We want to build a two-armed home robot on wheels, for research labs and a few pilot households that teach robots to fold laundry. It will be about 40 a year, each made to order, so labs will ask for small changes. It works indoors on ordinary house floors, next to people. It takes clothes from a basket, as low as 100 mm off the floor, and lays them on tables and on 900 mm worktops, with hands pointing straight down 450 mm ahead of the shoulders. Each hand lifts 1.5 kg briefly at any reach, though most of the day it's a shirt. Hands must open to 75 mm and still pinch one layer of cloth.

It should drive ahead at 1 m/s and slide sideways along a table without turning. Keep it under 70 kg and 1.5 m tall, and narrow enough for a 900 mm wheelchair doorway with the arms forward. A person stands behind it to steer and teach, so put handles there between 850 and 1,050 mm high that take a 200 N lean. They also need our 14-inch monitor (322 x 204 mm, VESA 75), our keyboard (352 x 118 mm) and the computer (290 x 230 x 55 mm, 19 V, 150 W). The robot must see the table and both hands. It runs on 24 V, for an hour between charges.

One emergency stop has to bring everything to rest. Nothing may crush a hand: keep the ISO 13854 gaps, or stay under the 140 N of ISO/TS 15066. We have what any small robot builder has: machining, welding, printing, wiring and assembly in house, and the usual outside suppliers for sheet, castings, mouldings, profiles, gears, coatings, circuit boards and drives.

## Design

**From basket to worktop**

The low basket and the high worktop decide the layout. I start with an arm of 264 mm from shoulder to elbow, 252 mm from elbow to wrist and 245 mm from wrist to fingertips. With the shoulder pitch axis 829 mm up, which suits a table, and the upper arm 20 degrees below level, the tips stop 829 - 90 - 497 = 242 mm above the floor. That misses the basket. Over the worktop a hand pointing down needs its wrist at 1,145 mm, and the arm then gets at most 310 mm out, because the wrist bends only 90 degrees and so needs a level forearm. Longer arms would cure both, but they ask too much of the shoulder, as shown below. So the arms ride on a lift, 175 mm down and 225 mm up. The tips then come down to 69 mm, and reach 507 mm out over the worktop.

The lift runs along one column that leans forward by 9 degrees. An upright column on the same foot would need outriggers 94 mm longer at table height. The foot stays near the middle of the base, between the wheels.

**Arms that are strong for a moment**

Six axes let a hand choose its angle as well as its place. At full stretch the load hangs 746 mm from the shoulder: 1.5 x 9.81 x 0.746 = 11 N m. I estimate another 14 N m for the arm itself. The shoulder and elbow modules, with 40:1 planetary reducers, give 9 N m rated and 27 N m peak, so 25 N m is a short lift at most, and with 14 of it estimated even that isn't shown. Links a tenth longer would need at least 27.5 N m, and fail. To reach the basket without a lift they'd have to be (829 - 100) / (90 + 497) = 1.24 times as long, and need at least 31 N m before any brakes. The elbow sees about 14 N m. The wrist pitch sees about 5 N m, against 7 N m peak from the smaller 10:1 module. Even an empty arm can't be held stretched for long, so long holds are made with the arm drawn in.

Each pitch module lies across its tube between two milled half clamps, with a 6802 bearing opposite the output, so both cheeks carry the link. The tubes are 45 x 40 x 1.5 mm; 27 N m puts about 27,000 / 2,000 = 14 MPa in them at the weakest section, beside a 22 mm access hole. The hole's edge sees up to three times that, about 40 MPa, against a fatigue strength of some 95 MPa for 6061-T6. At the shoulder, two 4 mm dowels 33 mm apart pass the torque to the base with 27 / 0.033 = 820 N each. The screws only hold that joint shut.

In the gripper an 18-tooth, module 1 pinion drives two racks on miniature rails. Each finger travels 44 mm, so the hand opens to 88 mm. With the driver held to 1.5 N m, each finger gets 1.5 / 0.009 / 2 = 83 N. Its travel runs 0.5 mm past the point where the pads meet, so that they press on thin cloth.

**A base that slides sideways**

Two driven wheels with castors would have to turn before moving along a table. Three omni wheels would do it, but on this base's 368 mm circle they leave only 184 mm from the centre to the tipping line. Four leave 243 mm. I sweep each axle 30 degrees from crosswise, because most driving is ahead. At 700 deg/s the rim makes 1.06 m/s and the robot 1.06 / cos 30 = 1.23 m/s. Rated torque pushes with 4 x 5 / 0.087 x cos 30 = 199 N ahead and 115 N sideways.

Four wheels need some give. Each drive hangs on a bent 5 mm steel leg, which yields about 0.3 mm under its share of the weight. That covers a floor roughly 1 mm out of flat, plus what the rubber gives. DIN 18202 lets a finished floor stray 4 mm over a metre, so a wheel can lift and lose its drive. Softer legs or a pivoting pair of wheels must be worked out.

The battery stands at the rear. Its 5 kg holds 5 x 9.81 x 0.471 = 23 N m about the front wheels, which nearly balances both payloads at full stretch.

**Lift, and the wedge under the outriggers**

A 16 x 10 ball screw turns at 600 rpm for 100 mm/s. The 0.64 N m servo gives about 2 pi x 0.64 x 0.9 / 0.01 = 360 N, against an estimated 175 N. The screw's lead angle of 11 degrees lets it run back, so the motor has a spring-applied brake. Four blocks on two 15 mm rails take the forward moment of about 90 N m: 90 / 0.11 / 2 = 410 N each, against 11.4 kN.

As the carriage descends, the outriggers close on the gussets at the column's foot, to an estimated 34 mm at the bottom. That spares a finger but not a hand. Keeping 100 mm by distance alone would cost most of the downward travel. Instead a safety edge on each gusset, wired straight to the lift driver, stops the descent. The driver also stops if the screw's load falls by 60 N. Under the chain guard only that second stop protects a hand, in a 52 mm gap over the fuse hatch, where the chain's own bend hangs lower and leaves about 31 mm. Another 25 mm of descent would leave about 19 mm there, too little for a finger, and another 25 mm of rise would take the finger's 25 mm ahead of the cap. So the nut bridge has a 25 mm foot below and above, which meets the end switches and buffers that much sooner. On the way up the driver stops if the screw's load grows by 60 N, then backs down 20 mm to free the hand.

**Station, supply and stop**

A welded stem from the column's back carries the handlebar, with its top at 955 mm, and the computer. The screen has its own bracket. Cameras sit on a mast, on the carriage and on each gripper.

Computer, screen and cameras draw 162 / 0.92 / 21 = 8.4 A from a low battery. With 6 A for the wheels, 3 A for the lift and 12 A for the arms, that makes 29.4 A behind a 30 A breaker. The controller and the safety relay add a few tenths, so the breaker must be a size larger even without brakes on the arms. Both arm feeds run through a closed energy chain in front of the column. Past the shoulders the leads loop from module to module.

The stop button works through a two-channel safety relay. Wheels and lift brake at once and the arms are let down; after 1 s the drive supply drops. The arm modules have no brakes, so a blown fuse or an empty battery still lets them fall. Shoulder, elbow and wrist pitch need spring-applied brakes with a hand release, so that nobody stays pinned; their weight and current call for a stronger shoulder module, larger arm fuses and a larger breaker too.

**Making forty**

The small joint pieces are milled from 6061, with 7075 for racks, pinion hubs, roller forks and roll brackets. They need true bores and faces, and most are wanted only 80 or 160 times a year, too few to pay for a tool. Covers are 2 mm 5052, laser cut and folded. The yoke is welded from laser-cut plate and tube; its carriage plate is milled to width afterwards, because welding moves it. The column is a 6063 extrusion, with the rail and bearing seats milled in one set-up. Odd shapes, from camera holders to fingers, are sintered in PA12. The rollers, 960 of each size a year, justify simple compression moulds.

Assembly goes upward. The column comes first: rails, then the stem, whose screws go in from inside, then ball screw, motor, screen and controller board. It is bolted to the chassis; wheels, power board and battery follow. The front cover goes on with its chain, then yoke, handlebar, computer and arms, and last deck, covers and hood. The power board's fuses lie under a hatch in the deck. Holes in the arm tubes let a finger reach the plugs inside.

**Against the brief**

- Basket and worktop: met. The tips come down to 69 mm above the floor, and reach 507 mm out over the worktop.
- 1.5 kg at any reach: not shown. Short, slow lifts need 25 of 27 N m at the shoulder, 14 of them estimated, and the brakes' weight comes on top. This is the tightest margin, and the stronger shoulder module has to widen it before the test.
- Opening: met, 88 mm. One layer of cloth: to be tested.
- 1 m/s and sideways travel: met by drive speed, 1.23 m/s. Grip on uneven floors: open until the wheels have more give, then to be tested.
- Doorway: met, about 790 mm over closed grippers. Height: met, 1,305 mm over the mast, as long as the arms aren't raised above it.
- Mass: budget 55 kg, while the pieces add up to about 62 kg. Both are under 70 kg, but the brakes, stronger modules and larger chassis come on top: to be added up before release, then weighed.
- Handle height: met. The 200 N lean: to be tested on the printed handlebar cores. Balance misses it: pushed level with its wheels held and both loads at full stretch, 798 mm ahead of the front wheels, the robot tips at (62 x 0.276 - 3 x 0.798) x 9.81 / 0.955 = 151 N. The front wheels must go at least 75 mm forward on a longer chassis, how far to be worked out with the arms' own weight stretched as well. Pushed sideways it tips at 62 x 0.243 x 9.81 / 0.955 = 155 N even without loads, so all wheels must also go at least 71 mm outward. Pulled back it tips at 62 x 0.276 x 9.81 / 0.955 = 176 N, so the rear wheels must go at least 38 mm back.
- Monitor, keyboard, computer and 24 V: met. Their holders are drawn for the given sizes and VESA 75, and from the 24 V battery the converter gives 19 x 10 = 190 W, against 162 W.
- View of table and hands: cameras fitted, coverage to be tested.
- One hour: to be tested. It needs an average below 20 A.
- Small changes for labs: met for milled, cut and printed pieces, which need no new tool; the column's profile and the rollers do.
- Emergency stop: missed while the arms can fall, and to be tested once their brakes are in.
- Hands: the 100 mm gap is missed at both ends of the travel. The 25 mm finger gap is met under the chain, with about 31 mm; ahead of the cap there is only just 25 mm, to be measured once it's built. The lift's force on a hand is to be proved under 140 N on every robot, on the way down and on the way up: a stop at 60 N leaves 140 - 60 = 80 N for what the lift runs on. The folding elbow and shoulder have no guard: their 27 N m peak can press 27 / 0.15 = 180 N on a hand 150 mm from the joint, so there the limit is missed until their drivers are held to less while they fold. That means under 140 x 0.15 = 21 N m beyond what holds the arm and its load, and less closer in, to be worked out and tested. The grippers stay under the limit, at 83 N a finger. The wheels don't: driving ahead they press a hand against furniture with 199 N at rated torque, and with more at peak. Their drivers must be held under 5 x 140 / 199 = 3.5 N m, and the blow at speed worked out.

The model that follows has neither the arms' brakes, with the module, fuses and breaker that they call for, nor the longer and wider chassis with more give at its wheels. I won't release it until both are in and the limits for folding and for the wheels' push are set.

design.py (build123d, millimetres) builds the pieces and their assembly, and ends with product, the parts list, where each made piece names the folder of its shop programs. Its other words: bodies: what moves as one, the first standing still; joins: how the copies of a body hold; joints: a tree, each at 0 in the pose drawn; couples: gears, screws, belts and cables; rolls: how it runs on the floor; order: each copy with the way it comes from, and how far; show: about six seconds of the product at work; along: threaded on before the wire is fixed; bends: pressed aside as the other moves; yearly: how many are made in a year; spec: the ratings, loads, sizes and flows of such a product; drives: what moves each axis; tools: tool points with their payload; harnesses: wires and cables with their ends, holds and runs, cut to length; tolerances: datums, sizes and fits that matter, by piece. Part 1 of 6:

FILE: design.py
"""Dual-arm wheeled home manipulator: four omni wheels, a leaning lift column, two six-axis arms, a rear teaching station."""

import math
from functools import cache

from build123d import *


# ---------------------------------------------------------------- screws
PITCH = {2: 0.4, 3: 0.5, 4: 0.7, 5: 0.8, 6: 1}
CLEAR = {2: 2.4, 3: 3.4, 4: 4.5, 5: 5.5, 6: 6.6}
CAP_HEAD = {2: 3.8, 3: 5.5, 4: 7, 5: 8.5, 6: 10}
CLINCH_HOLE, RIVET_NUT_HOLE, RIVET_NUT_HEAD = 5.4, 6, 1  # M4 nuts in sheet and tube
PILOT = {2.9: 2.3, 4.2: 3.3}  # for thread-forming screws in printed pieces

# ---------------------------------------------------------------- joint modules
BIG, SMALL, WHEEL_DRIVE = (57, 52), (56, 45), (57, 74)  # case diameter and length
OUTPUT_D, OUTPUT_PROUD, MODULE_THREAD = 35, 1, 7
OUTPUT_PCD, FRONT_PCD, REAR_PCD = 27, 50, 38  # six, six and four M3
OUTPUT_HOLE, BOSS_D, DOWEL_HOLE = 36, 34, 3.1
SOCKET_FLAT, SOCKETS = 25, (8, 16)  # two XT30 2+2 sockets: from the axis, from the rear face
LAMP_BACK, LAMP_D = 8, 3.2  # the status lamp's windows, from the rear face
BUS_D, FEED_D, USB_D, SIGNAL_D, LINK_D = 5.8, 6.4, 3.5, 3.6, 8  # across the leads

# ---------------------------------------------------------------- wheels
WHEEL_R, WHEEL_X, WHEEL_Y, AXLE_SWEEP, FORKS = 87, 276, 243, 30, 6  # each axle is swept from the crosswise line toward its own end
LARGE_AXIS, LARGE_HALF, LARGE_CORE = 62, 18, 5  # roller axis from the axle, half lengths of tread and sleeve
SMALL_AXIS, SMALL_HALF = 69, 21
CORE_D, CORE_BORE, CORE_WEB = 43.4, 41, 6  # the rigid double cup under a large roller's tread
LARGE_RIBS, SMALL_RIBS, GROOVE = 5, 6, (2.6, 1.6)  # width and depth of the grooves between the ribs
SLEEVE_D, SLEEVE_SEAT, PIN_D, PIN_SEAT, LARGE_PIN, SMALL_PIN = 7, 6.96, 4, 3.98, 16, 50
FORK_T, FORK_ROOT, FORK_GAP, FORK_WIDTH = 10, 12, 43, 50
FORK_NECK, FORK_NECK_AT = 5.6, (41.6, 46.1)  # it passes between the rims of two large rollers
HUB_FLATS, HUB_CORNER, HUB_HALF, HUB_PCD, HUB_POCKET, HUB_FLOOR = 72, 7, 16, 68, 48, -12
DRIVE_FACE = -27  # the output flange, from the wheel's middle
LEG_T, LEG_W = 5, 66
LEG_PLAN = [(33, 118, 20), (27, 164, 5)]  # half width by distance from the wheel
LEG_BOLTS = [(x, -s) for x in (-18, 18) for s in (120, 154)]

# ---------------------------------------------------------------- chassis, deck and hood
SHEET = 2
CHASSIS_Z, CHASSIS_T = 126, 8
FLOOR = CHASSIS_Z + CHASSIS_T
CHASSIS_HALF = [(325, 112, 15), (190, 180, 20), (-190, 180, 20), (-320, 124, 4)]
WHEEL_LEAD_HOLES = [(x, y) for x in (-70, 70) for y in (-130, 130)]
DECK_Z, DECK_HALF, DECK_REAR, DECK_FRONT, FACET_FALL = 195, 136, -328, 350, 30
FACET_EDGE = [(346, 38, 3), (44, 158, 40), (DECK_REAR, 32, 3)]  # x, and distance down the facet
DECK_OPENING = [(1, 88, 4), (-100, 88, 4), (-120, 104, 4), (DECK_REAR, 104)]
DECK_SLOT = [(340, 82, 2), (330, 72, 2)]
HATCH, HATCH_OPENING, HATCH_X, HATCH_EDGE = (108, 176), (88, 150), 64, 7  # over the fuses, between the gussets
POSTS = [(x, s * y) for x, y in ((240, 95), (-30, 110), (-311, 113)) for s in (1, -1)]
BEZEL = [(-200, 47, 6), (158, 42, 14), (158, 88, 14), (42, 131, 25)]
WINDOW = [(-98, 64, 2), (150, 69, 2), (40, 113, 6)]
PANE = [(-112, 62, 2), (150, 66, 2), (150, 73, 2), (40, 117, 6)]
BEZEL_SCREWS = [(-125, 60), (-17, 54), (99, 55), (100, 100), (-29, 98)]
SILL_SCREWS = [(-278, 30), (-10, 122), (94, 121), (308, 36)]
SILL_T, BEZEL_T, SILL_RELIEF, SILL_RELIEF_R = 15, 3.5, (218, 210), 120
HOOD_REAR, HOOD_TOP, HOOD_LEAN, HOOD_FLANGE = -322, 448, 26, 18
HOOD_FEET = [(-285, -119), (-130, -119)]
LID_SCREW_Z = (250, 410)
HOOD_BUTTON, STAY_SCREW = (-143, 408), (-102, 374)
STAY_W, STAY_REACH, STAY_EDGE, STAY_SPACER = 26, 40, 7, 8  # an angle from each hood side to the column's back, behind the corner tube
CONVERTER_SCREWS = [(-208, 342), (-130, 342), (-212, 273), (-174, 273), (-136, 273)]
BATTERY, BATTERY_X = (140, 130, 165), -195
TRAY_SCREWS = [(x, y) for x in (-45, 45) for y in (-40, 40)]
TRAY_PAD, TIE_ROD_Y = 3, 77
PANEL_Z, BREAKER_Y, CHARGE_Y, FUSE_Y = 166, -88, 88, 64
PANEL_SCREWS = [(-305, -50), (-305, 50)]
POWER_BOARD, POWER_X, CONTROLLER, CONTROLLER_W = (160, 150), 98, (70, 84), 245
BOARD_T, STANDOFF, BOARD_EDGE = 1.6, 8, 4
OUTLETS = {  # on the power board: socket, rail, CAN bus, fuse and working current in amps
    "converter": ("J2", "+24V_PC", None, 15, 8.4),  # 162 W at 92 %, from a battery run down to 21 V
    "front right wheel": ("J3", "+24V_FR", "BASE", 7.5, 1.5), "front left wheel": ("J4", "+24V_FL", "BASE", 7.5, 1.5),
    "rear right wheel": ("J5", "+24V_RR", "BASE", 7.5, 1.5), "rear left wheel": ("J6", "+24V_RL", "BASE", 7.5, 1.5),
    "lift": ("J7", "+24V_LIFT", "BASE", 7.5, 3), "right": ("J8", "+24V_RIGHT", "RIGHT", 7.5, 6), "left": ("J9", "+24V_LEFT", "LEFT", 7.5, 6)}
CONVERTER_SOCKET, MEGA_FIT_PEGS = (-35, -69), [(-6.17, 6.03), (6.17, 6.03)]  # pin 1 of J2, and from it the pegs of a Mega-Fit header
BUSES = ("BASE", "RIGHT", "LEFT")
LINK_WIRES = ["+24V_LOGIC", "GND", "TEST_A", "TEST_B", "STOP_B", "STOP_A", "COIL_A", "COIL_B", "COIL_PRE", "START", "RUN", "MID_SENSE", "DRIVES_SENSE", "BRAKE_SENSE"]
LINK_PINS = [*LINK_WIRES, *[f"{bus}_{line}" for bus in BUSES for line in "HL"]]
SAFETY_RELAY, SAFETY_X, TERMINAL_PITCH = (86, 124, 22.5), 304, 5  # it lies on its side under the deck, and looks at the power board
SAFETY_LEADS = {  # socket on the power board, place on the relay's face, and each terminal's net
    "safety inputs": ("J12", 42, {"A1": "+24V_LOGIC", "A2": "GND", "S11": "TEST_A", "S21": "TEST_B", "S12": "COOL", "S22": "STOP_B", "S34": "START"}),
    "safety outputs": ("J13", -42, {"13": "+24V_LOGIC", "14": "RUN", "37": "+24V_LOGIC", "38": "FEED_A", "47": "+24V_LOGIC", "48": "FEED_B"})}
HAT_RAIL, HAT_PLAY, RELAY_HOOKS = (35, 27, 7.5, 1), 0.15, (31, 6)  # EN 60715 TH 35: over the flanges, over the hat, depth, flange; gap and depth of the relay's hooks
RELAY_FOOT_T, RELAY_SCREWS = 4, [(12, -25), (12, 25)]
BRAKE_RESISTOR, BRAKE_BODY, BRAKE_TAB, BRAKE_X, BRAKE_SCREWS = (165, 40, 20), 130, 2, 75, [(-76, 0), (76, 0)]  # under the chassis, its heat sink
BRAKE_OHMS, BRAKE_PINS = 3.3, {1: "BRAKE", 4: "BRAKE_FUSED", 3: "STOP_A", 6: "COOL"}  # the winding, and the thermal switch

# ---------------------------------------------------------------- column and lift
# In the column's frame x is forward from its back, and z runs up along it.
LEAN, COLUMN_X, COLUMN_TOP = 9, -116, 942
COLUMN_DEPTH, COLUMN_HALF, REAR_BEVEL = 100, 83, 18
BEAD_U, BEAD_Y, BEAD_R = (91, 104), 86, 9  # the column's bright front edges stand proud of the side covers
CORNER_D, CORNER_WALL, CORNER_BEND_R, CORNER_GAP, CORNER_SCREWS_W = 20, 1.5, 150, 0.5, (430, 610, 790)  # one tube down each rear corner, from cap to deck
CORNER_U = REAR_BEVEL - CORNER_D / math.sqrt(2)
COVER_U, HOOD_U = (CORNER_U + CORNER_D / 2 + CORNER_GAP, BEAD_U[0] - CORNER_GAP), CORNER_U - CORNER_D / 2 - CORNER_GAP
BACK_WALL, SIDE_WALL, RAIL_PAD, RAIL_SKIM, RAIL_SEAT, MOUTH = 6, 3.5, 10, 0.5, 20, 69
RAIL_SHOULDER, SHELF_SEAT = 13, (77, 21)  # milled in one set-up with the rails' seats and the dowel holes
PORTS = [(u, s * 75.5) for u in (24, 89) for s in (1, -1)]
FLARE_Z, FLARE, GUSSET_TOP, GUSSET_TOE = 500, 9, 478, 108
GUSSET_LIP, LIP_ENDS = 16, (32, 278)  # a lip stiffens each gusset and carries its safety edge; along it from the top
SAFETY_EDGE, EDGE_ENDS = (12, 12), (28, 292)  # the pale band down each gusset: width and height; along the lip
EDGE_LEAD, EDGE_LEAD_D, EDGE_TIE, EDGE_HOLE = 285, 3, (52, -116), (6, -108)  # its lead leaves the foot under the lip, and goes through the deck behind the gusset
EDGE_PLUG, EDGE_FORK = (4, -52, FLOOR + 3.5), (-16, 0)  # under the deck, within reach of the fuse hatch
COVER_SCREWS = [(84, 392), (26, 392)]
UPPER_COVER_SCREWS = [(u, w) for u, _ in COVER_SCREWS for w in (590, 788)]  # black on black
GUSSET_FLANGE, GUSSET_FEET = (20, 100, 36), [(52, -101), (90, -101)]  # folded inward and screwed to the deck: x from, x to, width
SWITCH_LEAD_HOLES = [(33, 300), (-33, 300), (-24, 184)]
COVER_SADDLES, SADDLE_REACH = [(26, 424), (26, 462)], 10  # screwed tie saddles for the camera leads
CAP_T, STOP_X, STOP_PANEL = 8, 47, 3
LIFT_DOWN, LIFT_UP = 175, 225  # both ends leave room for a finger (ISO 13854), and at the bottom the safety edges guard a hand
RAIL_Y, RAIL_W, BLOCKS_W = 50, 475, (400, 510)
RAIL15 = dict(length=650, width=15, height=15, waist=11, pitch=60, hole=4.5, head=7.5, sink=5.3,
              top=28, gap=4.3, wide=34, long=61.4, steel=39.4, holes=(26, 26), thread=4, deep=5)
RAIL9 = dict(length=100, width=9, height=6.5, waist=7.4, pitch=20, hole=3.5, head=6, sink=3.5,
             top=10, gap=2, wide=20, long=39.9, steel=29.9, holes=(16, 15), thread=3, deep=3)  # the long block: 18.6 N m static in pitch
SCREW_U, SCREW_D, LEAD, THREAD_FROM, THREAD_TO = 37, 16, 10, 232, 768
MOTOR_W, MOTOR_PLATE_T, MOTOR_PCD, MOTOR_PILOT, MOTOR_FLANGE, MOTOR_L = 148, 10, 70, 50, 7, 130  # 60 mm servo flange
BLOCK_HALF, BLOCK_FRONT, FIXED_T, FLOAT_T, BLOCK_SCREW_Y = 30, 98, 20, 14, 18
FIXED_SEAT, FLOAT_SEAT, NUT_SEAT = 27.99, 26, 28  # two 7001 in M7, a 6000 in H7, the ball nut in H7
BLOCK_DOWEL_Y, BLOCK_DOWEL, BLOCK_DOWEL_IN, DOWEL_FIT = 11, 10, 4.5, 4.02  # two 4 mm dowels in each shelf, sliding in the column
NUT_W, BRIDGE_T, NUT_PCD, BRIDGE_SCREW_U = 460, 30, 38, (56, 70)
BRIDGE_FOOT = (18, 54, 25)  # one under the nut bridge and one on it meet the buffers and trip the switches
BUFFER_AT, BUFFER_H, SENSOR_AT, SENSOR_H = (70, 17), 25, (70, -17), 21  # the switches trip 1 mm past the range, the buffers meet at 3
CHEEK_FOOT, FIN_T, FIN_PLAY = 8, 10, 1
BRUSH_U, BRUSH_W, BRUSH_L, BRUSH_ROOT = 97, 84, 745, 4
CHAIN, CHAIN_ROOM, CHAIN_R, CHAIN_PITCH = (46, 20), (36, 14), 30, 22  # closed energy chain: outside, inside, radius of its bend, length of a link
CHAIN_FOOT, CHAIN_END, CHAIN_BEND_W, CHAIN_LINKS = 4.5, (62, 16), 246, (7, 5)  # its end brackets; the links of the fixed and the moving strand
CHAIN_U = (COLUMN_DEPTH + CHAIN_FOOT + CHAIN[1] / 2, COLUMN_DEPTH + CHAIN_FOOT + CHAIN[1] / 2 + 2 * CHAIN_R)
CHAIN_SCREWS, CHAIN_BUNDLE, CHAIN_TIES = [(s * 27, -8) for s in (1, -1)], 11, (43, 206)  # the feeds are tied this far past the last links
SHIELD_U, SHIELD_Z = (119, CHAIN_U[1] + CHAIN[1] / 2 + CHAIN_FOOT), (-308, -160)  # the guard round the chain: its edges, and its ends under the yoke's top
FEED_Y, FEED_HOLE_W = 34, 412  # each arm's feed leaves the column by a grommet that admits no finger
FEED_TIES = {"low": 130, "middle": 253, "high": 376, "front": 438}

# ---------------------------------------------------------------- carriage yoke
SEAT_X, SEAT_Y, SEAT_Z = 308, 300, 730
YOKE_T, WEB_T, TIE_T, TIP_T = 6, 5, 4, 15
SPINE_X, SPINE, SPINE_WALL = 112, (100, 80), 4
CARRIAGE_T, CARRIAGE_Z, CARRIAGE_SCREW_Z = 10, (-166, -28), (-40, -95, -150)
CARRIAGE_PLAY, CARRIAGE_LEAD_IN = 0.04, 0.6  # between the cheeks; the plate's edges are milled after welding
REAR_LINE, FRONT_LINE = ((116, 40), (224, 335)), ((210, 40), (270, 262))
ROOT_DEPTH, TIP_DEPTH = 180, 42
TOP_WINDOWS = [[(144, 58, 4), (195, 58, 4), (213, 124, 4), (168, 124, 4)], [(181, 156, 4), (221, 156, 4), (243, 238, 4), (211, 238, 4)]]
REAR_WINDOWS = [[(22, -38, 4), (86, -38, 4), (86, -114, 4), (22, -146, 4)], [(118, -38, 4), (235, -38, 4), (118, -98, 4)]]
FRONT_WINDOWS = [[(22, -38, 4), (84, -38, 4), (84, -114, 4), (22, -146, 4)], [(114, -38, 4), (205, -38, 4), (205, -52, 4), (114, -98, 4)]]
SEAT, SEAT_H, FOOT_T, FOOT_BOLTS, FOOT_DOWELS = 72, 42, 6, 60, [(31, 16), (-31, -16)]
TONGUE_BOLTS = [(x, y) for x in (-68, -49) for y in (-20, 20)]
YOKE_SADDLE, DEPTH_SADDLE, WEB_TIE = (214, 250), (168, -132), (102, -62)
TOWER_H, TOWER_HALF, TOWER_FRONT = 132, 52, 184
TOWER_SCREWS = [(x, y) for x in (152, 174) for y in (-22, 22)]
BAR, BAR_Z, BAR_BACK = (27, 112, 32), 118, 2
DEPTH_CAMERA, DEPTH_SCREWS, DEPTH_PLUG = (25, 90, 25), [(-22.5, 0), (22.5, 0)], 13  # it looks forward out of the blue bar

# ---------------------------------------------------------------- arms
SHOULDER, UPPER_ARM, FOREARM, WRIST, TOOL_FACE, FINGERTIP = (20, 40), 264, (245, 60), 70, 30, 145
AXES = ("J1", "J2", "J3", "J4", "J5", "J6")
LIMITS = ((-180, 150), (0, 200), (0, 180), (-90, 90), (-90, 90), (-115, 115))  # from the folded rest pose
POSE = {"right": (20, 78, 47, 32, 17, 5), "left": (0, 89, 56, 33, 0, 15)}
OPEN, FINGER_STROKE, SQUEEZE = {"right": 3, "left": 22}, 44, 0.5  # each finger, from where the pads meet; it goes on past that to press them
STOP_MARGIN, STOP_GROOVE, STOP_LUG = 3, (6.4, 1.3), (10, 20.6)  # hard stops of J1 and J6: degrees past the range; width and depth; width and radius
TUBE, TUBE_WALL, TUBE_R = (45, 40), 1.5, 4
SPIGOT_SKIM, SPIGOT_PAST = 0.2, 0.5  # each end of a tube is milled all round, which cleans up its +-0.3 to +-0.02, to just past the jaws
SPIGOT = tuple(side - 2 * SPIGOT_SKIM for side in TUBE)
JAW_NIP, JAW_PLAY = 0.04, 0.2  # a module's two pads stand closer than the spigot is wide, and the bars further apart than it is high
CHEEK_T, CLAMP_T, JOINT_GAP = 6, 3.5, 0.5
CLAMP_R, CLAMP_HALF, CLAMP_FROM, CLAMP_TO, WRIST_CLAMP_TO = 30, 28, 32, 52, 46
PEG_X, WRIST_PEG_X, ELBOW_PEG_X = 46, 40, 32
PEG_D, PEG_HOLE, PEG_Z = 6.98, 7.02, (-10, 10)  # two pegs in each side of a tube carry the joint's torque
POCKET_FLOOR, LIGHTENING_D = 1.6, 18
SUPPORT, SUPPORT_STUB, SUPPORT_SEAT, SUPPORT_FLOAT = (15, 24, 5), 15.01, 24.02, 0.4  # bearing 6802, tight on m5 and sliding in G7
REGISTER_H, REGISTER_PLAY = 3, 0.04  # the rim that centres an idler clamp on its module
FINGER_HOLE, FINGER_HOLE_BACK = 22, 16  # in each tube, behind the clamp, to reach the module's plugs
SHOULDER_T, SHOULDER_HALF, SHOULDER_BASE, DRIVE_SCREW_PITCH, IDLER_SCREW_PITCH = 8, 25, 42, 10, 15
SHOULDER_DOWEL, SHOULDER_DOWEL_SPAN = 12, 33  # two 4 mm dowels, tight in drive cheek and base, carry J2's 27 N m with 820 N each
ELBOW_GRIP, ELBOW_FACET, FOREARM_FROM = (26, 38), 3, 12
ACCESSORY_X, ACCESSORY_HOLES = 118, (56, 26)
FOREARM_TIES = {"right": (140, 182), "left": (110, 182)}
BACK_X, BACK_T, BACK_Z = 32, 6, (10, 57)  # the wrist bracket's cross plate
YAW_FACE, CAN_D, CAN_SEAM, YAW_PLUGS = 35, 60, 57, 150
YAW_SCREWS = [(y, z) for z in (51, 38) for y in (-17, 17)]  # the lower pair is countersunk
WRIST_CHEEK_SCREWS = [(BACK_X + BACK_T / 2, z) for z in (15, 26)]
CUP_FLOOR, CUP_RIB, CUP_FLAT, FRAME_T = 5.5, 33, 30.2, 5
CUP_NOTCH, CUP_NOTCH_ANGLES = (8, 7), (45, 135)  # in the cup's rear edge: width and length
GRIP_FACE = CUP_FLOOR + JOINT_GAP + SMALL[1]
FRAME_SCREWS = [(y, z) for y in (-33, 33) for z in (-4.5, 4.5)]
GRIP_FRAME, GRIP_NOTCH, GRIP_RAIL_Z, GRIP_RAIL_SCREWS = (110, 60), (16, 26), 22, (-40, 40)
MODULE, TEETH, BACKLASH, RACK_T, RACK_GAPS = 1, 18, 0.08, 6, 17
RACK_TAIL = 14  # more teeth, which stand out at the side as the fingers close
RACK_X = GRIP_FACE + FRAME_T + RAIL9["top"]
FINGER_BASE, PAD_T, PAD_L = 11.5, 1.5, 15  # the pads lie on the tips alone, so that these meet first
BLOCK_SHIFT = -5.5  # of the rail block from the middle of its rack
FINGER_ROWS = [(77, 13, 0, 30), (97, 11.5, -7, 16), (120, 8.5, -6.5, 6.5), (FINGERTIP, 3, -4, 4)]  # x, thickness, z from, z to
THROAT, THROAT_R, THROAT_H = 9, 14, 7  # a gusset in the corner between a finger's foot and its blade, under the camera's line of sight
HOLDER_SCREWS, HOLDER_LUG, HOLDER_LUG_HOLE = [(10, -7), (10, 7)], (12, 23), [(43, 28)]  # a lug's length and half span
CAMERA, CAMERA_HOLES, CAMERA_BOX, CAMERA_BACK, CAMERA_PLUG, CAMERA_TIE = 32, 24, 38, 3, 6, 16
WRIST_CAMERA, WRIST_CAMERA_DIP, EYE, EYE_HOLES = (36, 67), 28, 26, 20  # it looks over the upper finger's foot onto the pads
COWL, COWL_DEPTH, COWL_R = 33, 12, 7  # round the wrist camera

# ---------------------------------------------------------------- mast and rear station
MAST_X, MAST_LEAN, MAST, MAST_FROM, MAST_TO = 98, 13.5, 20, 12, 305
MAST_CAMERA, MAST_CAMERA_DIP, HEAD_SOCKET, HEAD_W = (0, 346), 14, 28, 27
MAST_FOOT_SCREWS = [(x, y) for x in (-9, 9) for y in (-22, 22)]
HEAD_BOSS = 4.5  # from the mast to the head of the camera holder's screw
SCREEN, SCREEN_AT, SCREEN_TILT, VESA = (204, 322, 10), (-85, 901), 29, 75
SCREEN_BRACKET_SCREWS = [(y, w) for y in (-22, 22) for w in (628, 690)]
STEM, STEM_WALL, STEM_R, STEM_LEAN, STEM_TOP_X = (60, 110), 3, 8, 32, -294
UPPER_STEM, UPPER_STEM_WALL, UPPER_STEM_R, UPPER_STEM_BACK, STEM_STEP, STEP_T = (90, 120), 2.5, 14, 9, 232, 5  # the broad upper length stands on a step plate
STEM_PLATE_T, STEM_FOOT_W, STEM_FOOT_H = 8, 394, 140
STEM_GUSSET_U, STEM_GUSSET_Z, STEM_GUSSET_GAP, STEM_GUSSET_SCREWS = -90, 454, 90, [(-126, 540), (-92, 466)]
STEM_FOOT_SCREWS = [(y, STEM_FOOT_W + w) for y in (-24, 24) for w in (-30, 30)]
STEM_HEAD_SCREWS = [(STEM_TOP_X + x, y) for x in (-24, 24) for y in (-48, 48)]
BAR_TOP, BAR_T, CORE_H, UNDERCUT = 955, 3, 44, 34
HEEL_LIP, HEEL_INSET = 14, 2  # each plate is folded over the slanted heel of the wings
BAR_NOSE, BAR_TIP, BAR_REAR, BAR_HEEL = (-172, 36), (-340, 358), -471, 284
GRIP_AT, GRIP_SWEEP, GRIP_L, GRIP_D, GRIP_TUBE, GRIP_SOCKET = (-346, 83), 23, 172, 33, 25, 22
PEG_Y, HAND_PEG_D, HAND_PEG_L, HAND_PEG_SOCKET, PLUG_HEAD = 322, 32, 69, 32, 3
BAR_BOLTS = [(-445, 280), (-420, 338), (-275, 150), (-318, 74), (-258, 85)]
END_CAP_T, END_CAP_LIP, END_CAP_SCREW_X = 10, 2, (-448, -395)
TENON, TENON_TOP, TENON_PLAY = (14, 7, 12), 42, 0.3  # two on each wing carry its end cap
ORANGE_AT, ORANGE_W = 36, 22  # along the grip
TOGGLE_AT, ROCKER_AT = (-202, 0), (-232, -32)
KEYBOARD, KEYBOARD_X, KEYBOARD_FEET, KEY_PITCH = (118, 352, 9), -307, 4, 18
COMPUTER, COMPUTER_AT, COMPUTER_LEAN = (55, 290, 230), (-243, 616), 21
COMPUTER_BUTTON, COMPUTER_LAMP = (-38, 42), (-38, 30)
GRILLE, GRILLE_X, CASE_SEAMS, CASE_SCREWS = (24, 190, 1.5), -29, (-14, -44), [(-8.5, -102), (-8.5, 94)]  # a pale vent panel in each side, between the shells
COMPUTER_SCREWS = [(-85, -80), (85, -80)]
RACK_HALF, RACK_ARM_Z, RACK_SCREW_Z, HOOP_Z, HOOP_D = 160, (-64, 26), (622, 666), 104, 4
USB_HUB, USB_HUB_AT = (22, 46, 100), (-112, 20)

# ---------------------------------------------------------------- cable ways: hole, bore and wall
GROMMETS = {"Chassis": (30, 26, CHASSIS_T), "Column": (13, 10.5, BACK_WALL), "Spine": (26, 23, SPINE_WALL), "Handlebar": (20, 17, BAR_T), "Cover": (14, 10, SHEET)}


# ================================================================ helpers
UP, DOWN = (Align.CENTER, Align.CENTER, Align.MIN), (Align.CENTER, Align.CENTER, Align.MAX)
CUT = Mode.SUBTRACT
WAYS = {"+X": (1, 0, 0), "-X": (-1, 0, 0), "+Y": (0, 1, 0), "-Y": (0, -1, 0), "+Z": (0, 0, 1), "-Z": (0, 0, -1)}


def sin(a):
    return math.sin(math.radians(a))


def cos(a):
    return math.cos(math.radians(a))


def tan(a):
    return math.tan(math.radians(a))


def at_x(x):
    return Plane.YZ.offset(x)


def at_y(y):
    """Sketches in x and z; a positive extrusion runs toward -y."""
    return Plane.XZ.offset(-y)


def at_z(z):
    return Plane.XY.offset(z)


def point(frame, *p):
    return (frame * Pos(*p)).position


def heading(frame, *v):
    return point(frame, *v) - frame.position


def ring(pcd, count, start=0, centre=(0, 0)):
    return [(centre[0] + pcd / 2 * cos(start + 360 * k / count), centre[1] + pcd / 2 * sin(start + 360 * k / count)) for k in range(count)]


def grid(a, b):
    return [(x / 2, y / 2) for x in (-a, a) for y in (-b, b)]


def both_sides(half):
    return [*half, *[(p[0], -p[1], *p[2:]) for p in reversed(half)]]


def spots(way, level, points=((0, 0),)):
    """Places on a face that looks along way, each with its z out of the face."""
    k = "XYZ".index(way[1])
    return [Plane((*p[:k], level, *p[k:]), z_dir=WAYS[way]).location for p in points]


def sunk(places, depth):
    return [p * Pos(0, 0, -depth) for p in places]


def carried(frame, places):
    return [frame * p for p in places]


def outline(points):
    """A polygon; a third number rounds that corner."""
    with BuildSketch() as sketch:
        Polygon(*[tuple(p[:2]) for p in points], align=None)
        for p in points:
            if len(p) > 2:
                fillet(sketch.vertices().sort_by_distance((*p[:2], 0))[0], p[2])
    return sketch.sketch


def lever(radius, points, centre=(0, 0)):
    """A disc, and the polygon that leaves it on two tangents; the points run clockwise."""
    ends = []
    for p, turn in ((points[0], 1), (points[-1], -1)):
        x, y = p[0] - centre[0], p[1] - centre[1]
        a = math.degrees(math.atan2(y, x) + turn * math.acos(radius / math.hypot(x, y)))
        ends.append((centre[0] + radius * cos(a), centre[1] + radius * sin(a)))
    with BuildSketch() as sketch:
        add(outline([centre, ends[0], *points, ends[1]]))
        with Locations(centre):
            Circle(radius)
    return sketch.sketch


def inset(points, amounts):
    """A clockwise polygon with each side moved in by its amount."""
    lines = []
    for a, b, amount in zip(points, [*points[1:], points[0]], amounts):
        along = (Vector(b) - Vector(a)).normalized()
        lines.append((Vector(a) + Vector(along.Y, -along.X) * amount, along))
    corners = [p + d * ((q - p).cross(e).Z / d.cross(e).Z) for (p, d), (q, e) in zip([lines[-1], *lines], lines)]
    return [(c.X, c.Y) for c in corners]


def boss(places, d, height):
    with Locations(*places):
        Cylinder(d / 2, height, align=UP)


def drill(places, d, depth):
    with Locations(*places):
        Cylinder(d / 2, depth, align=DOWN, mode=CUT)


def lead_in(places, d, size=0.3):
    with Locations(*places):
        Cone(d / 2, d / 2 + size, size, align=DOWN, mode=CUT)


def drill_blind(places, d, depth):
    drill(places, d, depth)
    with Locations(*sunk(places, depth)):
        Cone(0, d / 2, d / 2 / tan(59), align=DOWN, mode=CUT)


def tap(places, m, depth):
    """A blind thread, with the tapping drill's hole and point under it."""
    drill(places, m, depth)
    drill_blind(places, m - PITCH[m], depth + 3 * PITCH[m])


def countersink(places, m, depth):
    drill(places, CLEAR[m], depth)
    lead_in(places, CLEAR[m], (2.24 * m - CLEAR[m]) / 2)  # ISO 10642


def counterbore(places, m, above, below):
    """The places are where the heads bear."""
    drill(places, CLEAR[m], below)
    drill(sunk(places, -above), CAP_HEAD[m] + (1 if m > 3 else 0.6), above)


def folded(plane, a, b, angle, t=SHEET):
    """The plane of the face beyond a bend of radius t. The sheet lies on plane, to the right of a to b."""
    edge = Plane(plane.from_local_coords(a), plane.from_local_coords(b) - plane.from_local_coords(a), plane.z_dir)
    centre = 2 * t if angle > 0 else -t
    return Plane(edge.location * Pos(0, 0, centre) * Rot(angle, 0, 0) * Pos(0, 0, -centre))


def bend(plane, a, b, angle, flange=0, t=SHEET):
    """Adds that bend, and a straight flange beyond it."""
    beyond, length = folded(plane, a, b, angle, t), math.dist(a, b)
    section = beyond.location * Plane.XZ.location * outline([(0, 0), (length, 0), (length, t), (0, t)])
    hinge = Axis(beyond.from_local_coords((0, 0, 2 * t if angle > 0 else -t)), beyond.x_dir * -math.copysign(1, angle))
    revolve(section, hinge, abs(angle))
    if flange:
        extrude(beyond.location * outline([(0, 0), (length, 0), (length, flange, 3), (0, flange, 3)]), t, beyond.z_dir)
    return beyond


def turned(profile):
    """Revolves (radius, z) points about z."""
    revolve(Plane.XZ.location * outline(profile), Axis.Z)


# ================================================================ frames and hole patterns
OUTPUT_SCREWS, OUTPUT_DOWELS = ring(OUTPUT_PCD, 6), ring(OUTPUT_PCD, 2, 90)
FRONT_SCREWS, REAR_SCREWS = ring(FRONT_PCD, 6), ring(REAR_PCD, 4, 45)
ALONG_X = Plane.YZ.location  # z onto x
SIDEWAYS = Plane.XZ.location  # z onto -y

WHEELS = {f"{end} {side} wheel": Plane((sx * WHEEL_X, sy * WHEEL_Y, WHEEL_R), (-sy * cos(AXLE_SWEEP), sx * sin(AXLE_SWEEP), 0), (sx * sin(AXLE_SWEEP), sy * cos(AXLE_SWEEP), 0)).location
          for end, sx in (("front", 1), ("rear", -1)) for side, sy in (("right", -1), ("left", 1))}
LEG_TOP = CHASSIS_Z - WHEEL_R
DECK = at_z(DECK_Z - SHEET)
FACETS = {1: folded(DECK, (0, DECK_HALF), (1, DECK_HALF), -FACET_FALL), -1: folded(DECK, (0, -DECK_HALF), (-1, -DECK_HALF), -FACET_FALL)}
FLANK = folded(at_y(-COLUMN_HALF), (0, FLARE_Z), (-1, FLARE_Z), FLARE)  # inside of the right gusset and hood side
LID = Plane((HOOD_REAR, 0, DECK_Z), (0, -1, 0), (-cos(HOOD_LEAN), 0, sin(HOOD_LEAN)))
COLUMN = Pos(COLUMN_X, 0, FLOOR) * Rot(0, LEAN, 0)
CAP_Z = COLUMN_TOP + CAP_T
YOKE = Pos(0, 0, SEAT_Z)
MAST_FRAME = Rot(0, MAST_LEAN, 0)
SCREEN_FRAME = Pos(SCREEN_AT[0], 0, SCREEN_AT[1]) * Rot(0, -SCREEN_TILT, 0)
CORE_Z = BAR_TOP - BAR_T - CORE_H
STEM_TOP = CORE_Z - BAR_T - STEM_PLATE_T
STEM_FRAME = Pos(STEM_TOP_X, 0, STEM_TOP) * Rot(0, -STEM_LEAN, 0)
RACK_FRAME = Pos(COMPUTER_AT[0], 0, COMPUTER_AT[1]) * Rot(0, -COMPUTER_LEAN, 0)


def column_x(u, z):
    """Where the line u ahead of the column's back passes the height z."""
    return COLUMN_X + u / cos(LEAN) + (z - FLOOR) * tan(LEAN)


def in_column(x, z):
    p = point(COLUMN.inverse(), x, 0, z)
    return p.X, p.Z


def ports(z):
    return [(column_x(u, z), y) for u, y in PORTS]


def flank_y(z, out=SHEET):
    p = FLANK.offset(out).origin
    return -p.Y + (p.Z - z) * tan(FLARE)


def on_flank(x, z):
    p = FLANK.to_local_coords(Vector(x, -flank_y(z), z))
    return p.X, p.Y


def flank_spots(points, side=-1):
    return [Plane((x, side * flank_y(z), z), (1, 0, 0), (0, side * cos(FLARE), sin(FLARE))).location for x, z in points]


def facet_spots(side, level, points):
    return carried(FACETS[side].location, spots("+Z", level, [(side * x, s) for x, s in points]))


def lid_spots(sides=(1, -1)):
    return carried(LID.location, spots("+Z", SHEET, [(s * (flank_y(z) - 14), (z - DECK_Z) / cos(HOOD_LEAN)) for z in LID_SCREW_Z for s in sides]))


def rail_holes(size):
    count = int((size["length"] - 10) // size["pitch"]) + 1
    return [(k - (count - 1) / 2) * size["pitch"] for k in range(count)]


def camera_frame(x, z, dip):
    """On the camera's back: z along its view, y up."""
    return Plane((x, 0, z), (0, 1, 0), (cos(dip), 0, -sin(dip))).location


def grip_frame(side):
    """In the handlebar: z outward along the grip, x forward across it."""
    return Plane((GRIP_AT[0], side * GRIP_AT[1], CORE_H / 2), (cos(GRIP_SWEEP), side * sin(GRIP_SWEEP), 0), (-sin(GRIP_SWEEP), side * cos(GRIP_SWEEP), 0)).location


def rack_screws(side, level):
    return spots("+Y" if side > 0 else "-Y", side * level, [(STEM_TOP_X + (STEM_TOP - z) * tan(STEM_LEAN), z) for z in RACK_SCREW_Z])


WRIST_EYE = camera_frame(*WRIST_CAMERA, WRIST_CAMERA_DIP)
MAST_EYE = camera_frame(*MAST_CAMERA, MAST_CAMERA_DIP)
BLOCK_LEVELS = (MOTOR_W + MOTOR_PLATE_T / 2, THREAD_FROM - FIXED_T / 2, THREAD_TO + FLOAT_T / 2)
BLOCK_SCREWS = [(s * BLOCK_SCREW_Y, w) for w in BLOCK_LEVELS for s in (1, -1)]
BLOCK_DOWELS = [(s * BLOCK_DOWEL_Y, w) for w in BLOCK_LEVELS for s in (1, -1)]
HATCH_SCREWS = [(HATCH_X + x, y) for x, y in grid(*(v - 2 * HATCH_EDGE for v in HATCH))]
POWER_SPAN = [v - 2 * BOARD_EDGE for v in POWER_BOARD]
POWER_HOLES = grid(*POWER_SPAN) + both_sides([(-POWER_SPAN[0] / 2, 35), (19, POWER_SPAN[1] / 2), (POWER_SPAN[0] / 2, 22)])  # six of them beside the sockets
CONTROLLER_HOLES = grid(*(v - 2 * BOARD_EDGE for v in CONTROLLER))
CONTROLLER_FRAME = Plane((0, 0, CONTROLLER_W), (0, 0, 1), (-1, 0, 0)).location  # on the column's back
CHAIN_ENDS = [COLUMN * Pos(u, 0, CHAIN_BEND_W + links * CHAIN_PITCH) * Rot(0, 0, turn) for u, links, turn in zip(CHAIN_U, CHAIN_LINKS, (0, 180))]
CHAIN_BOLTS = spots("-X", -CHAIN[1] / 2 - CHAIN_FOOT - SHEET, CHAIN_SCREWS)


# ================================================================ standard parts
@cache
def make_screw(kind, d, length):
    with BuildPart() as screw:
        r = d / 2
        shank = [(0, -length), (0.77 * r, -length), (r, 0.12 * d - length)]
        top = {"Cap": d, "Button": 0.55 * d, "Countersunk": 0, "Tapping": 0.83 * d}[kind]
        if kind == "Cap":
            head = CAP_HEAD[d] / 2
            turned([*shank, (r, 0), (head, 0), (head, 0.9 * d), (0.9 * head, d), (0, d)])
        elif kind == "Countersunk":
            turned([*shank, (r, -0.62 * d), (1.12 * d, 0), (0, 0)])
        else:
            turned([*shank, (r, 0), (0.95 * d, 0), (0.95 * d, 0.2 * top), (0.78 * d, 0.6 * top), (0.42 * d, top), (0, top)])
        with BuildSketch(at_z(top)):
            RegularPolygon(0.38 * d, 6)
        extrude(amount=-0.4 * d, mode=CUT)
    return screw.part


@cache
def make_stop_screw():
    """DIN 7984 M3 x 6."""
    with BuildPart() as screw:
        turned([(0, -6), (1.5, -6), (1.5, 0), (CAP_HEAD[3] / 2, 0), (CAP_HEAD[3] / 2, 2), (0, 2)])
        with BuildSketch(at_z(2)):
            RegularPolygon(1, 6, major_radius=False)
        extrude(amount=-1.5, mode=CUT)
    return screw.part


NUTS = {4: (7, 5), 5: (8, 6.2)}  # ISO 10511: across flats, height


@cache
def make_nut(m):
    flats, height = NUTS[m]
    with BuildPart() as nut:
        with BuildSketch():
            RegularPolygon(flats / 2, 6, major_radius=False)
        extrude(amount=0.7 * height)
        Cylinder(0.46 * flats, height, align=UP)
        Hole(m / 2)
    return nut.part


@cache
def make_pin(d, length):
    with BuildPart() as pin:
        Cylinder(d / 2, length, align=UP)
        chamfer(pin.edges().filter_by(GeomType.CIRCLE), 0.1 * d)
    return pin.part


@cache
def make_tie_rod():
    with BuildPart() as rod:
        Cylinder(2.5, 190, align=DOWN)
    return rod.part


@cache
def make_ring(bore, outside, width):
    with BuildPart() as part:
        Cylinder(outside / 2, width, align=UP)
        Hole(bore / 2)
    return part.part


@cache
def make_standoff():
    with BuildPart() as part:
        with BuildSketch():
            RegularPolygon(2.75, 6, major_radius=False)
        extrude(amount=STANDOFF)
        Cylinder(1.5, 6, align=DOWN)
        drill(spots("+Z", STANDOFF), 3, 6)
    return part.part


@cache
def make_gusset_spacer():
    with BuildPart() as part:
        with BuildSketch():
            RegularPolygon(4, 6, major_radius=False)
        extrude(amount=STEM_GUSSET_GAP / 2, both=True)
        drill(SPACER_ENDS, 4, 10)
    return part.part


SPACER_ENDS = spots("+Z", STEM_GUSSET_GAP / 2) + spots("-Z", -STEM_GUSSET_GAP / 2)


@cache
def make_clinch_nut():
    with BuildPart() as nut:
        turned([(2, -0.9), (CLINCH_HOLE / 2, -0.9), (CLINCH_HOLE / 2, 0), (3.95, 0), (3.95, 2), (2, 2)])
    return nut.part


@cache
def make_rivet_nut():
    """As set in the stem's wall."""
    r = RIVET_NUT_HOLE / 2
    with BuildPart() as nut:
        turned([(2.35, RIVET_NUT_HEAD), (4.5, RIVET_NUT_HEAD), (4.5, 0), (r, 0), (r, -STEM_WALL), (4, -STEM_WALL), (4, -4.2), (r, -4.2), (r, -8.7), (2, -8.7), (2, -4.2), (2.35, -4.2)])
    return nut.part


@cache
def make_grommet(hole, bore, wall):
    r, lip = hole / 2, hole - bore / 2
    with BuildPart() as grommet:
        turned([(bore / 2, 1.2, 0.6), (lip, 1.2), (lip, 0), (r, 0), (r, -wall), (lip, -wall), (r, -wall - 1.2), (bore / 2, -wall - 1.2, 0.6)])
    return grommet.part


@cache
def make_blind_grommet():
    r = FINGER_HOLE / 2
    with BuildPart() as grommet:
        turned([(0, 0), (0, 1), (r + 2, 1, 0.6), (r + 2, 0), (r, 0), (r, -TUBE_WALL), (r + 1, -TUBE_WALL), (r - 0.5, -TUBE_WALL - 1.2), (r - 2, -TUBE_WALL - 1.2), (r - 2, 0)])
    return grommet.part


@cache
def make_light_pipe():
    ribs = (LAMP_D + 0.09) / 2
    with BuildPart() as pipe:
        turned([(0, -1.7), (ribs, -1.7), (ribs, 0), (2.3, 0), (2.3, 0.9, 0.6), (0, 0.9)])
    return pipe.part


MOUNT_H, SADDLE_T = 4.5, 2


@cache
def make_tie_saddle():
    """Its screw stands at the origin, and the lead runs along x beside it."""
    with BuildPart() as part:
        with BuildSketch(), Locations((0, SADDLE_REACH / 2)):
            RectangleRounded(10, SADDLE_REACH + 10, 2)
        extrude(amount=SADDLE_T)
        with Locations((0, SADDLE_REACH, 0)):
            Box(8, 8, MOUNT_H, align=UP)
        with Locations((0, SADDLE_REACH, 1.5)):
            Box(4, 10, 1.8, align=UP, mode=CUT)
        drill(spots("+Z", SADDLE_T), 4.3, SADDLE_T)
    return part.part


@cache
def make_tie_mount():
    with BuildPart() as part:
        Box(19, 19, 1.5, align=UP)
        Box(8, 8, MOUNT_H, align=UP)
        with Locations((0, 0, 1.5)):
            Box(4, 8, 1.8, align=UP, mode=CUT)
    return part.part

# ================================================================ bought units
@cache
def make_module_case(size):
    """Motor, planetary reducer, two encoders and CAN driver; the output's face lies at z = 0."""
    d, length = size
    rear = -OUTPUT_PROUD - length
    with BuildPart() as case:
        r, front, seam = d / 2, -OUTPUT_PROUD, rear + 23
        turned([(0, rear), (r - 1, rear), (r, rear + 1), (r, seam - 0.4), (r - 0.4, seam), (r, seam + 0.4), (r, front - 0.4), (r - 0.4, front), (0, front)])
        drill(spots("+Z", front), OUTPUT_D + 0.1, 10)
        drill(spots("+Z", front, FRONT_SCREWS), 3, MODULE_THREAD)
        drill(spots("-Z", rear, REAR_SCREWS), 3, MODULE_THREAD)
        drill(spots("+Y", r, [(0, rear + LAMP_BACK)]) + spots("-Y", -r, [(0, rear + LAMP_BACK)]), LAMP_D, 2)
        with Locations((SOCKET_FLAT + 5, 0, rear)):
            Box(10, d, 21, align=UP, mode=CUT)
        with Locations(*[(SOCKET_FLAT, 0, rear + s) for s in SOCKETS]):
            Box(12.4, 20.6, 5.6, mode=CUT)
    return case.part


@cache
def make_module_output():
    with BuildPart() as output:
        Cylinder(OUTPUT_D / 2, 10 + OUTPUT_PROUD, align=DOWN)
        boss(spots("+Z", 0, OUTPUT_DOWELS), 3, 2.5)
        chamfer(output.edges().group_by(Axis.Z)[-1], 0.4)
        drill(spots("+Z", 0, OUTPUT_SCREWS), 3, MODULE_THREAD)
    return output.part


def rail_section(size, play):
    w, n, h = size["width"] / 2 + play, size["waist"] / 2 + play, size["height"]
    half = [(w, -play), (w, 0.45 * h), (n, 0.58 * h), (n, 0.68 * h), (w, 0.8 * h), (w, h + play)]
    return outline([*half, *[(-y, z) for y, z in reversed(half)]])


@cache
def make_rail(width):
    size = {9: RAIL9, 15: RAIL15}[width]
    with BuildPart() as rail:
        with BuildSketch(Plane.YZ):
            add(rail_section(size, 0))
        extrude(amount=size["length"] / 2, both=True)
        with Locations(*[(x, 0, size["height"]) for x in rail_holes(size)]):
            CounterBoreHole(size["hole"] / 2, size["head"] / 2, size["sink"])
    return rail.part


@cache
def make_rail_block(width):
    size = {9: RAIL9, 15: RAIL15}[width]
    with BuildPart() as block:
        with Locations((0, 0, size["gap"])):
            Box(size["steel"], size["wide"], size["top"] - size["gap"], align=UP)
            Box(size["long"], 0.97 * size["wide"], 0.95 * (size["top"] - size["gap"]), align=UP)
        with BuildSketch(Plane.YZ):
            add(rail_section(size, 0.05))
        extrude(amount=size["long"], both=True, mode=CUT)
        drill(spots("+Z", size["top"], grid(*size["holes"])), size["thread"], size["deep"])
    return block.part


@cache
def make_ball_screw():
    length, fixed, floating = THREAD_TO - THREAD_FROM, 12.01 / 2, 10.01 / 2  # journals m5
    with BuildPart() as screw:
        turned([(0, -51), (4.5, -51), (5, -50.5), (5, -36), (6, -36), (6, -16), (fixed, -15.5), (fixed, 0), (SCREW_D / 2, 0), (SCREW_D / 2, length - 1),
                (7, length), (floating, length), (floating, length + 10.5), (4.5, length + 11), (0, length + 11)])
    return screw.part


@cache
def make_ball_nut():
    with BuildPart() as nut:
        Cylinder(24, 10, align=DOWN)
        Box(40, 48, 10, align=DOWN, mode=Mode.INTERSECT)
        Cylinder(13.99, 47, align=UP)
        chamfer(nut.edges().group_by(Axis.Z)[-1], 0.8)
        drill(spots("+Z", 0, ring(NUT_PCD, 4, 45) + ring(NUT_PCD, 2, 90)), CLEAR[5], 10)
        Hole(SCREW_D / 2 + 0.2)
    return nut.part


@cache
def make_lock_nut():
    with BuildPart() as nut:
        with BuildSketch():
            RegularPolygon(9.5, 6, major_radius=False)
        extrude(amount=8)
        Cylinder(8, 14, align=UP)  # its collar bears on the inner ring
        Hole(6)
    return nut.part


COUPLING_SCREWS = spots("+Y", 3.5, [(10.5, 5.5), (10.5, 26.5)])


@cache
def make_coupling():
    with BuildPart() as coupling:
        turned([(7, 0), (15, 0), (15, 11), (13, 11), (13, 21), (15, 21), (15, 32), (5, 32), (5, 21), (7, 21)])
        with Locations((10, 0, 5.5), (10, 0, 26.5)):
            Box(12, 1.2, 11, mode=CUT)
        counterbore(COUPLING_SCREWS, 3, 12, 3.5)
        drill(COUPLING_SCREWS, 3, 18)
    return coupling.part


MOTOR_SOCKET, INHIBIT_SOCKET = (30, 0, 24 - MOTOR_L), (30, 0, 10 - MOTOR_L)  # XT30 2+2, JST PH 2


@cache
def make_lift_motor():
    with BuildPart() as motor:
        with BuildSketch():
            RectangleRounded(60, 60, 3)
        extrude(amount=-MOTOR_L)
        Cylinder(MOTOR_PILOT / 2 - 0.02, 3, align=UP)
        drill(spots("+Z", 3), 14.1, 23)
        drill(spots("+Z", 0, ring(MOTOR_PCD, 4, 45)), CLEAR[5], MOTOR_FLANGE)
        with Locations(*spots("+Z", -MOTOR_FLANGE, grid(51, 51))):
            Box(12, 12, MOTOR_L, align=DOWN, mode=CUT)
        with Locations(MOTOR_SOCKET):
            Box(12.4, 20.6, 5.6, mode=CUT)
        with Locations(INHIBIT_SOCKET):
            Box(9.4, 6.2, 4.9, mode=CUT)
    return motor.part


@cache
def make_lift_motor_shaft():
    with BuildPart() as shaft:
        turned([(0, -20), (7, -20), (7, 29.5), (6.5, 30), (0, 30)])
    return shaft.part


@cache
def make_buffer():
    with BuildPart() as buffer:
        turned([(0, -10), (3, -10), (3, 0), (10, 0), (10, BUFFER_H, 1), (0, BUFFER_H)])
    return buffer.part


@cache
def make_limit_switch():
    with BuildPart() as switch:
        turned([(0, -SENSOR_H), (4, -SENSOR_H), (4, SENSOR_H), (0, SENSOR_H)])
    return switch.part


@cache
def make_safety_edge():
    """It lies along x on its adhesive foot."""
    wide, high = SAFETY_EDGE
    with BuildPart() as edge:
        with BuildSketch(at_x(EDGE_ENDS[0])):
            Rectangle(wide, high - wide / 2, align=(Align.CENTER, Align.MIN))
            with Locations((0, high - wide / 2)):
                Circle(wide / 2)
        extrude(amount=EDGE_ENDS[1] - EDGE_ENDS[0])
    return edge.part


@cache
def make_brush_holder():
    """A channel from the column's mouth to beside the carriage's fin. The bristles lean along it as the fin passes."""
    with BuildPart() as holder:
        with Locations((0, -HOLDER_H / 2, 0)):
            Box(5, HOLDER_H, BRUSH_L, align=UP)
        with Locations((0, -BRUSH_ROOT - HOLDER_H / 2, 0)):
            Box(2.4, HOLDER_H, BRUSH_L, align=UP, mode=CUT)
    return holder.part


HOLDER_H = MOUTH - RAIL_Y - FIN_T / 2 - FIN_PLAY


@cache
def make_brush():
    with BuildPart() as brush:
        with BuildSketch(Plane.YZ):
            with Locations((-BRUSH_ROOT, 0)):
                Rectangle(HOLDER_H - BRUSH_ROOT + FIN_T + 2 * FIN_PLAY, BRUSH_L, align=(Align.MAX, Align.MIN))
            with Locations((-HOLDER_H - FIN_PLAY / 2, BLOCKS_W[0] + 8 - BRUSH_W)):
                Rectangle(2 * FIN_T, 146, align=(Align.MAX, Align.MIN), mode=CUT)
        extrude(amount=0.75, both=True)
    return brush.part


@cache
def make_chain():
    """In the column's frame."""
    def band(high):
        with BuildSketch() as sketch:
            Circle(CHAIN_R + high / 2)
            Circle(CHAIN_R - high / 2, mode=CUT)
            Rectangle(4 * CHAIN_R, 2 * CHAIN_R, align=(Align.CENTER, Align.MIN), mode=CUT)
            for s, links in zip((-1, 1), CHAIN_LINKS):
                with Locations((s * CHAIN_R, 0)):
                    Rectangle(high, links * CHAIN_PITCH, align=(Align.CENTER, Align.MIN))
        return sketch.sketch

    middle = Plane.XZ.shift_origin((sum(CHAIN_U) / 2, 0, CHAIN_BEND_W))
    seams = [Pos(s * CHAIN_R, k * CHAIN_PITCH) for s, links in zip((-1, 1), CHAIN_LINKS) for k in range(links)] + [Rot(0, 0, -a) * Pos(CHAIN_R, 0) for a in (45, 90, 135)]
    with BuildPart() as seam:
        Box(CHAIN[1] + 2, 1, CHAIN[0] + 2)
        Box(CHAIN[1] - 2, 1, CHAIN[0] - 2, mode=CUT)
    with BuildPart() as chain:
        for (wide, high), mode in ((CHAIN, Mode.ADD), (CHAIN_ROOM, CUT)):
            with BuildSketch(middle):
                add(band(high))
            extrude(amount=wide / 2, both=True, mode=mode)
        with Locations(*carried(middle.location, seams)):
            add(seam.part, mode=CUT)
    return chain.part


@cache
def make_chain_end():
    """Its foot looks toward -x, and its cheeks take the last link between them."""
    with BuildPart() as bracket:
        with Locations((-CHAIN_FOOT / 2, 0, 0)):
            Box(CHAIN[1] + CHAIN_FOOT, *CHAIN_END, align=DOWN)
        fillet(bracket.edges().filter_by(Axis.Y).group_by(Axis.X)[-1], 7)
        Box(CHAIN[1], CHAIN[0], CHAIN_END[1], align=DOWN, mode=CUT)
        drill(sunk(CHAIN_BOLTS, SHEET), 4, 8)
    return bracket.part


BATTERY_OUT, BATTERY_IN = (35, -40, BATTERY[2]), (35, 40, BATTERY[2])
CONVERTER_PORTS = [(30, -42, -7), (40, 42, -7)]  # XT60 in, XT30 out
SCREEN_PORT = (-60, -SCREEN[1] / 2, 4.5)  # USB-C


@cache
def make_battery():
    with BuildPart() as battery:
        with BuildSketch():
            RectangleRounded(*BATTERY[:2], 6)
        extrude(amount=BATTERY[2])
        with Locations(BATTERY_OUT):  # XT90 output
            Box(21.4, 10.8, 22.4, mode=CUT)
            with GridLocations(11, 0, 2, 1):
                Cylinder(2.25, 12, align=DOWN)
        with Locations(BATTERY_IN):  # XT30 charge input
            Box(10.6, 5.6, 12.4, mode=CUT)
    return battery.part


@cache
def make_converter():
    """z = 0 bears on the inside of the hood side; y runs up it."""
    with BuildPart() as converter:
        Box(100, 84, 14, align=DOWN)
        with Locations((0, 0, -14)), GridLocations(10, 0, 10, 1):
            Box(2.5, 84, 6, align=DOWN)
        with Locations(CONVERTER_PORTS[0]):
            Box(15.9, 16.4, 8.6, mode=CUT)
            with GridLocations(7.2, 0, 2, 1):
                Cylinder(1.75, 9, rotation=(90, 0, 0), align=DOWN)
        with Locations(CONVERTER_PORTS[1]):
            Box(10.6, 12.4, 5.6, mode=CUT)
        drill(carried(CONVERTER_FRAME.inverse(), sunk(flank_spots(CONVERTER_SCREWS), SHEET)), 4, 9)
    return converter.part


CONVERTER_FRAME = sunk(flank_spots([(-171, 308)]), SHEET)[0]


RELAY_FACE = RELAY_HOOKS[1] - SAFETY_RELAY[0]


@cache
def make_safety_relay():
    """The rail's face lies at x = 0."""
    deep, wide, thick = SAFETY_RELAY
    with BuildPart() as relay:
        with BuildSketch():
            slot, flange = HAT_RAIL[0] / 2 + HAT_PLAY, HAT_RAIL[3] + HAT_PLAY
            add(outline(both_sides([(RELAY_FACE, wide / 2, 2), (RELAY_FACE + deep, wide / 2, 1), (RELAY_FACE + deep, RELAY_HOOKS[0] / 2),
                                    (flange, RELAY_HOOKS[0] / 2), (flange, slot), (0, slot)])))
        extrude(amount=thick)
        for _, y, terminals in SAFETY_LEADS.values():  # push-in terminals
            with Locations((RELAY_FACE, y, thick / 2)), GridLocations(0, TERMINAL_PITCH, 1, len(terminals)):
                Box(20, 3.5, 3.5, mode=CUT)
    return relay.part


@cache
def make_brake_resistor():
    """z = 0 bears on the underside of the chassis."""
    length, wide, high = BRAKE_RESISTOR
    with BuildPart() as resistor:
        Box(length, wide, BRAKE_TAB, align=DOWN)
        Box(BRAKE_BODY, wide, high, align=DOWN)
        with Locations((0, 0, -high)), GridLocations(0, 5, 1, 7):
            Box(BRAKE_BODY, 2, 2, mode=CUT)
        drill(spots("+Z", 0, BRAKE_SCREWS), CLEAR[4], BRAKE_TAB)
    return resistor.part


@cache
def make_panel_unit(d, head, depth):
    """A round button, breaker or socket that stands in a hole of d."""
    with BuildPart() as unit:
        turned([(0, -depth), (d / 2, -depth), (d / 2, 0), (d / 2 + 2, 0), (d / 2 + 1.5, 2.5), (d / 2 - 2, 2.5), (d / 2 - 2.5, head), (0, head)])
    return unit.part


@cache
def make_panel_nut(d):
    with BuildPart() as nut:
        with BuildSketch():
            RegularPolygon(d / 2 + 2, 6, major_radius=False)
            Circle(d / 2, mode=CUT)
        extrude(amount=-4)
    return nut.part


@cache
def make_stop_body():
    with BuildPart() as body:
        turned([(0, -13), (11, -13), (11, 0), (16, 0), (16, 13, 1.2), (9.15, 13), (9.15, 5), (0, 5)])
    return body.part


@cache
def make_stop_head():
    with BuildPart() as head:
        turned([(0, 10), (9.1, 10), (9.1, 18), (20, 18, 1.5), (19, 35, 5), (0, 35)])
    return head.part


@cache
def make_stop_contacts():
    with BuildPart() as contacts:
        with Locations((0, 0, -13)):
            Box(29.5, 29.5, 6, align=DOWN)
            with GridLocations(0, 19.2, 1, 2):  # one block for each channel
                Box(19.7, 18.8, 32, align=DOWN)
        with Locations((0, 0, -39)), GridLocations(10, 38, 2, 2):  # spring terminals
            Box(4.5, 12, 4.5, mode=CUT)
    return contacts.part


@cache
def make_toggle_switch():
    with BuildPart() as switch:
        with Locations((0, 0, -3)):
            Box(13, 8, 10, align=DOWN)
            Box(10, 0.8, 15, align=DOWN)
        turned([(0, -3), (3, -3), (3, 6), (1.3, 6), (1.8, 22, 1.2), (0, 22)])
    return switch.part


@cache
def make_rocker_switch():
    with BuildPart() as switch:
        Box(19, 12.7, 11, align=DOWN)
        Box(7.8, 4.8, 17, align=DOWN)
        Box(21, 15, 2, align=UP)
        with BuildSketch(Plane.XZ):
            add(outline([(-8.3, 2), (8.3, 2), (8.3, 5), (0, 3), (-8.3, 5)]))
            for s in (1, -1):  # latches that spring out under the panel
                add(outline([(s * 9.5, -BAR_T), (s * 9.95, -BAR_T), (s * 9.5, -10)]))
        extrude(amount=5, both=True)
    return switch.part


@cache
def make_camera():
    with BuildPart() as camera:
        with BuildSketch():
            RectangleRounded(CAMERA, CAMERA, 2)
        extrude(amount=12)
        turned([(0, 12), (7, 12), (7, 18), (10.5, 19), (10.5, 26), (8, 26), (7, 24.5), (0, 26)])
        drill(spots("-Z", 0, grid(CAMERA_HOLES, CAMERA_HOLES)), 2, 6)
        with Locations((0, CAMERA_PLUG, 0)):
            Box(8, 4, 4, align=UP, mode=CUT)
    return camera.part


@cache
def make_wrist_camera():
    with BuildPart() as camera:
        with BuildSketch():
            RectangleRounded(EYE, EYE, 2)
        extrude(amount=7)
        turned([(0, 7), (6, 7), (6, 11), (7.5, 12), (7.5, 16), (6, 16), (5, 15), (0, 16)])
        drill(spots("-Z", 0, grid(EYE_HOLES, EYE_HOLES)), 2, 6)
        with Locations((0, CAMERA_PLUG, 0)):
            Box(8, 4, 4, align=UP, mode=CUT)
    return camera.part


@cache
def make_depth_camera():
    deep, wide, high = DEPTH_CAMERA
    with BuildPart() as camera:
        with BuildSketch(Plane.YZ):
            SlotOverall(wide, high)
        extrude(amount=deep)
        drill(spots("+X", deep, [(y, 0) for y in (-32, -11, 18, 32)]), 9, 1)  # two imagers, the projector and the colour lens
        drill(spots("-X", 0, DEPTH_SCREWS), 3, 4)
        with Locations((DEPTH_PLUG, -wide / 2, 0)):  # USB-C
            Box(3, 14, 8.6, mode=CUT)
    return camera.part
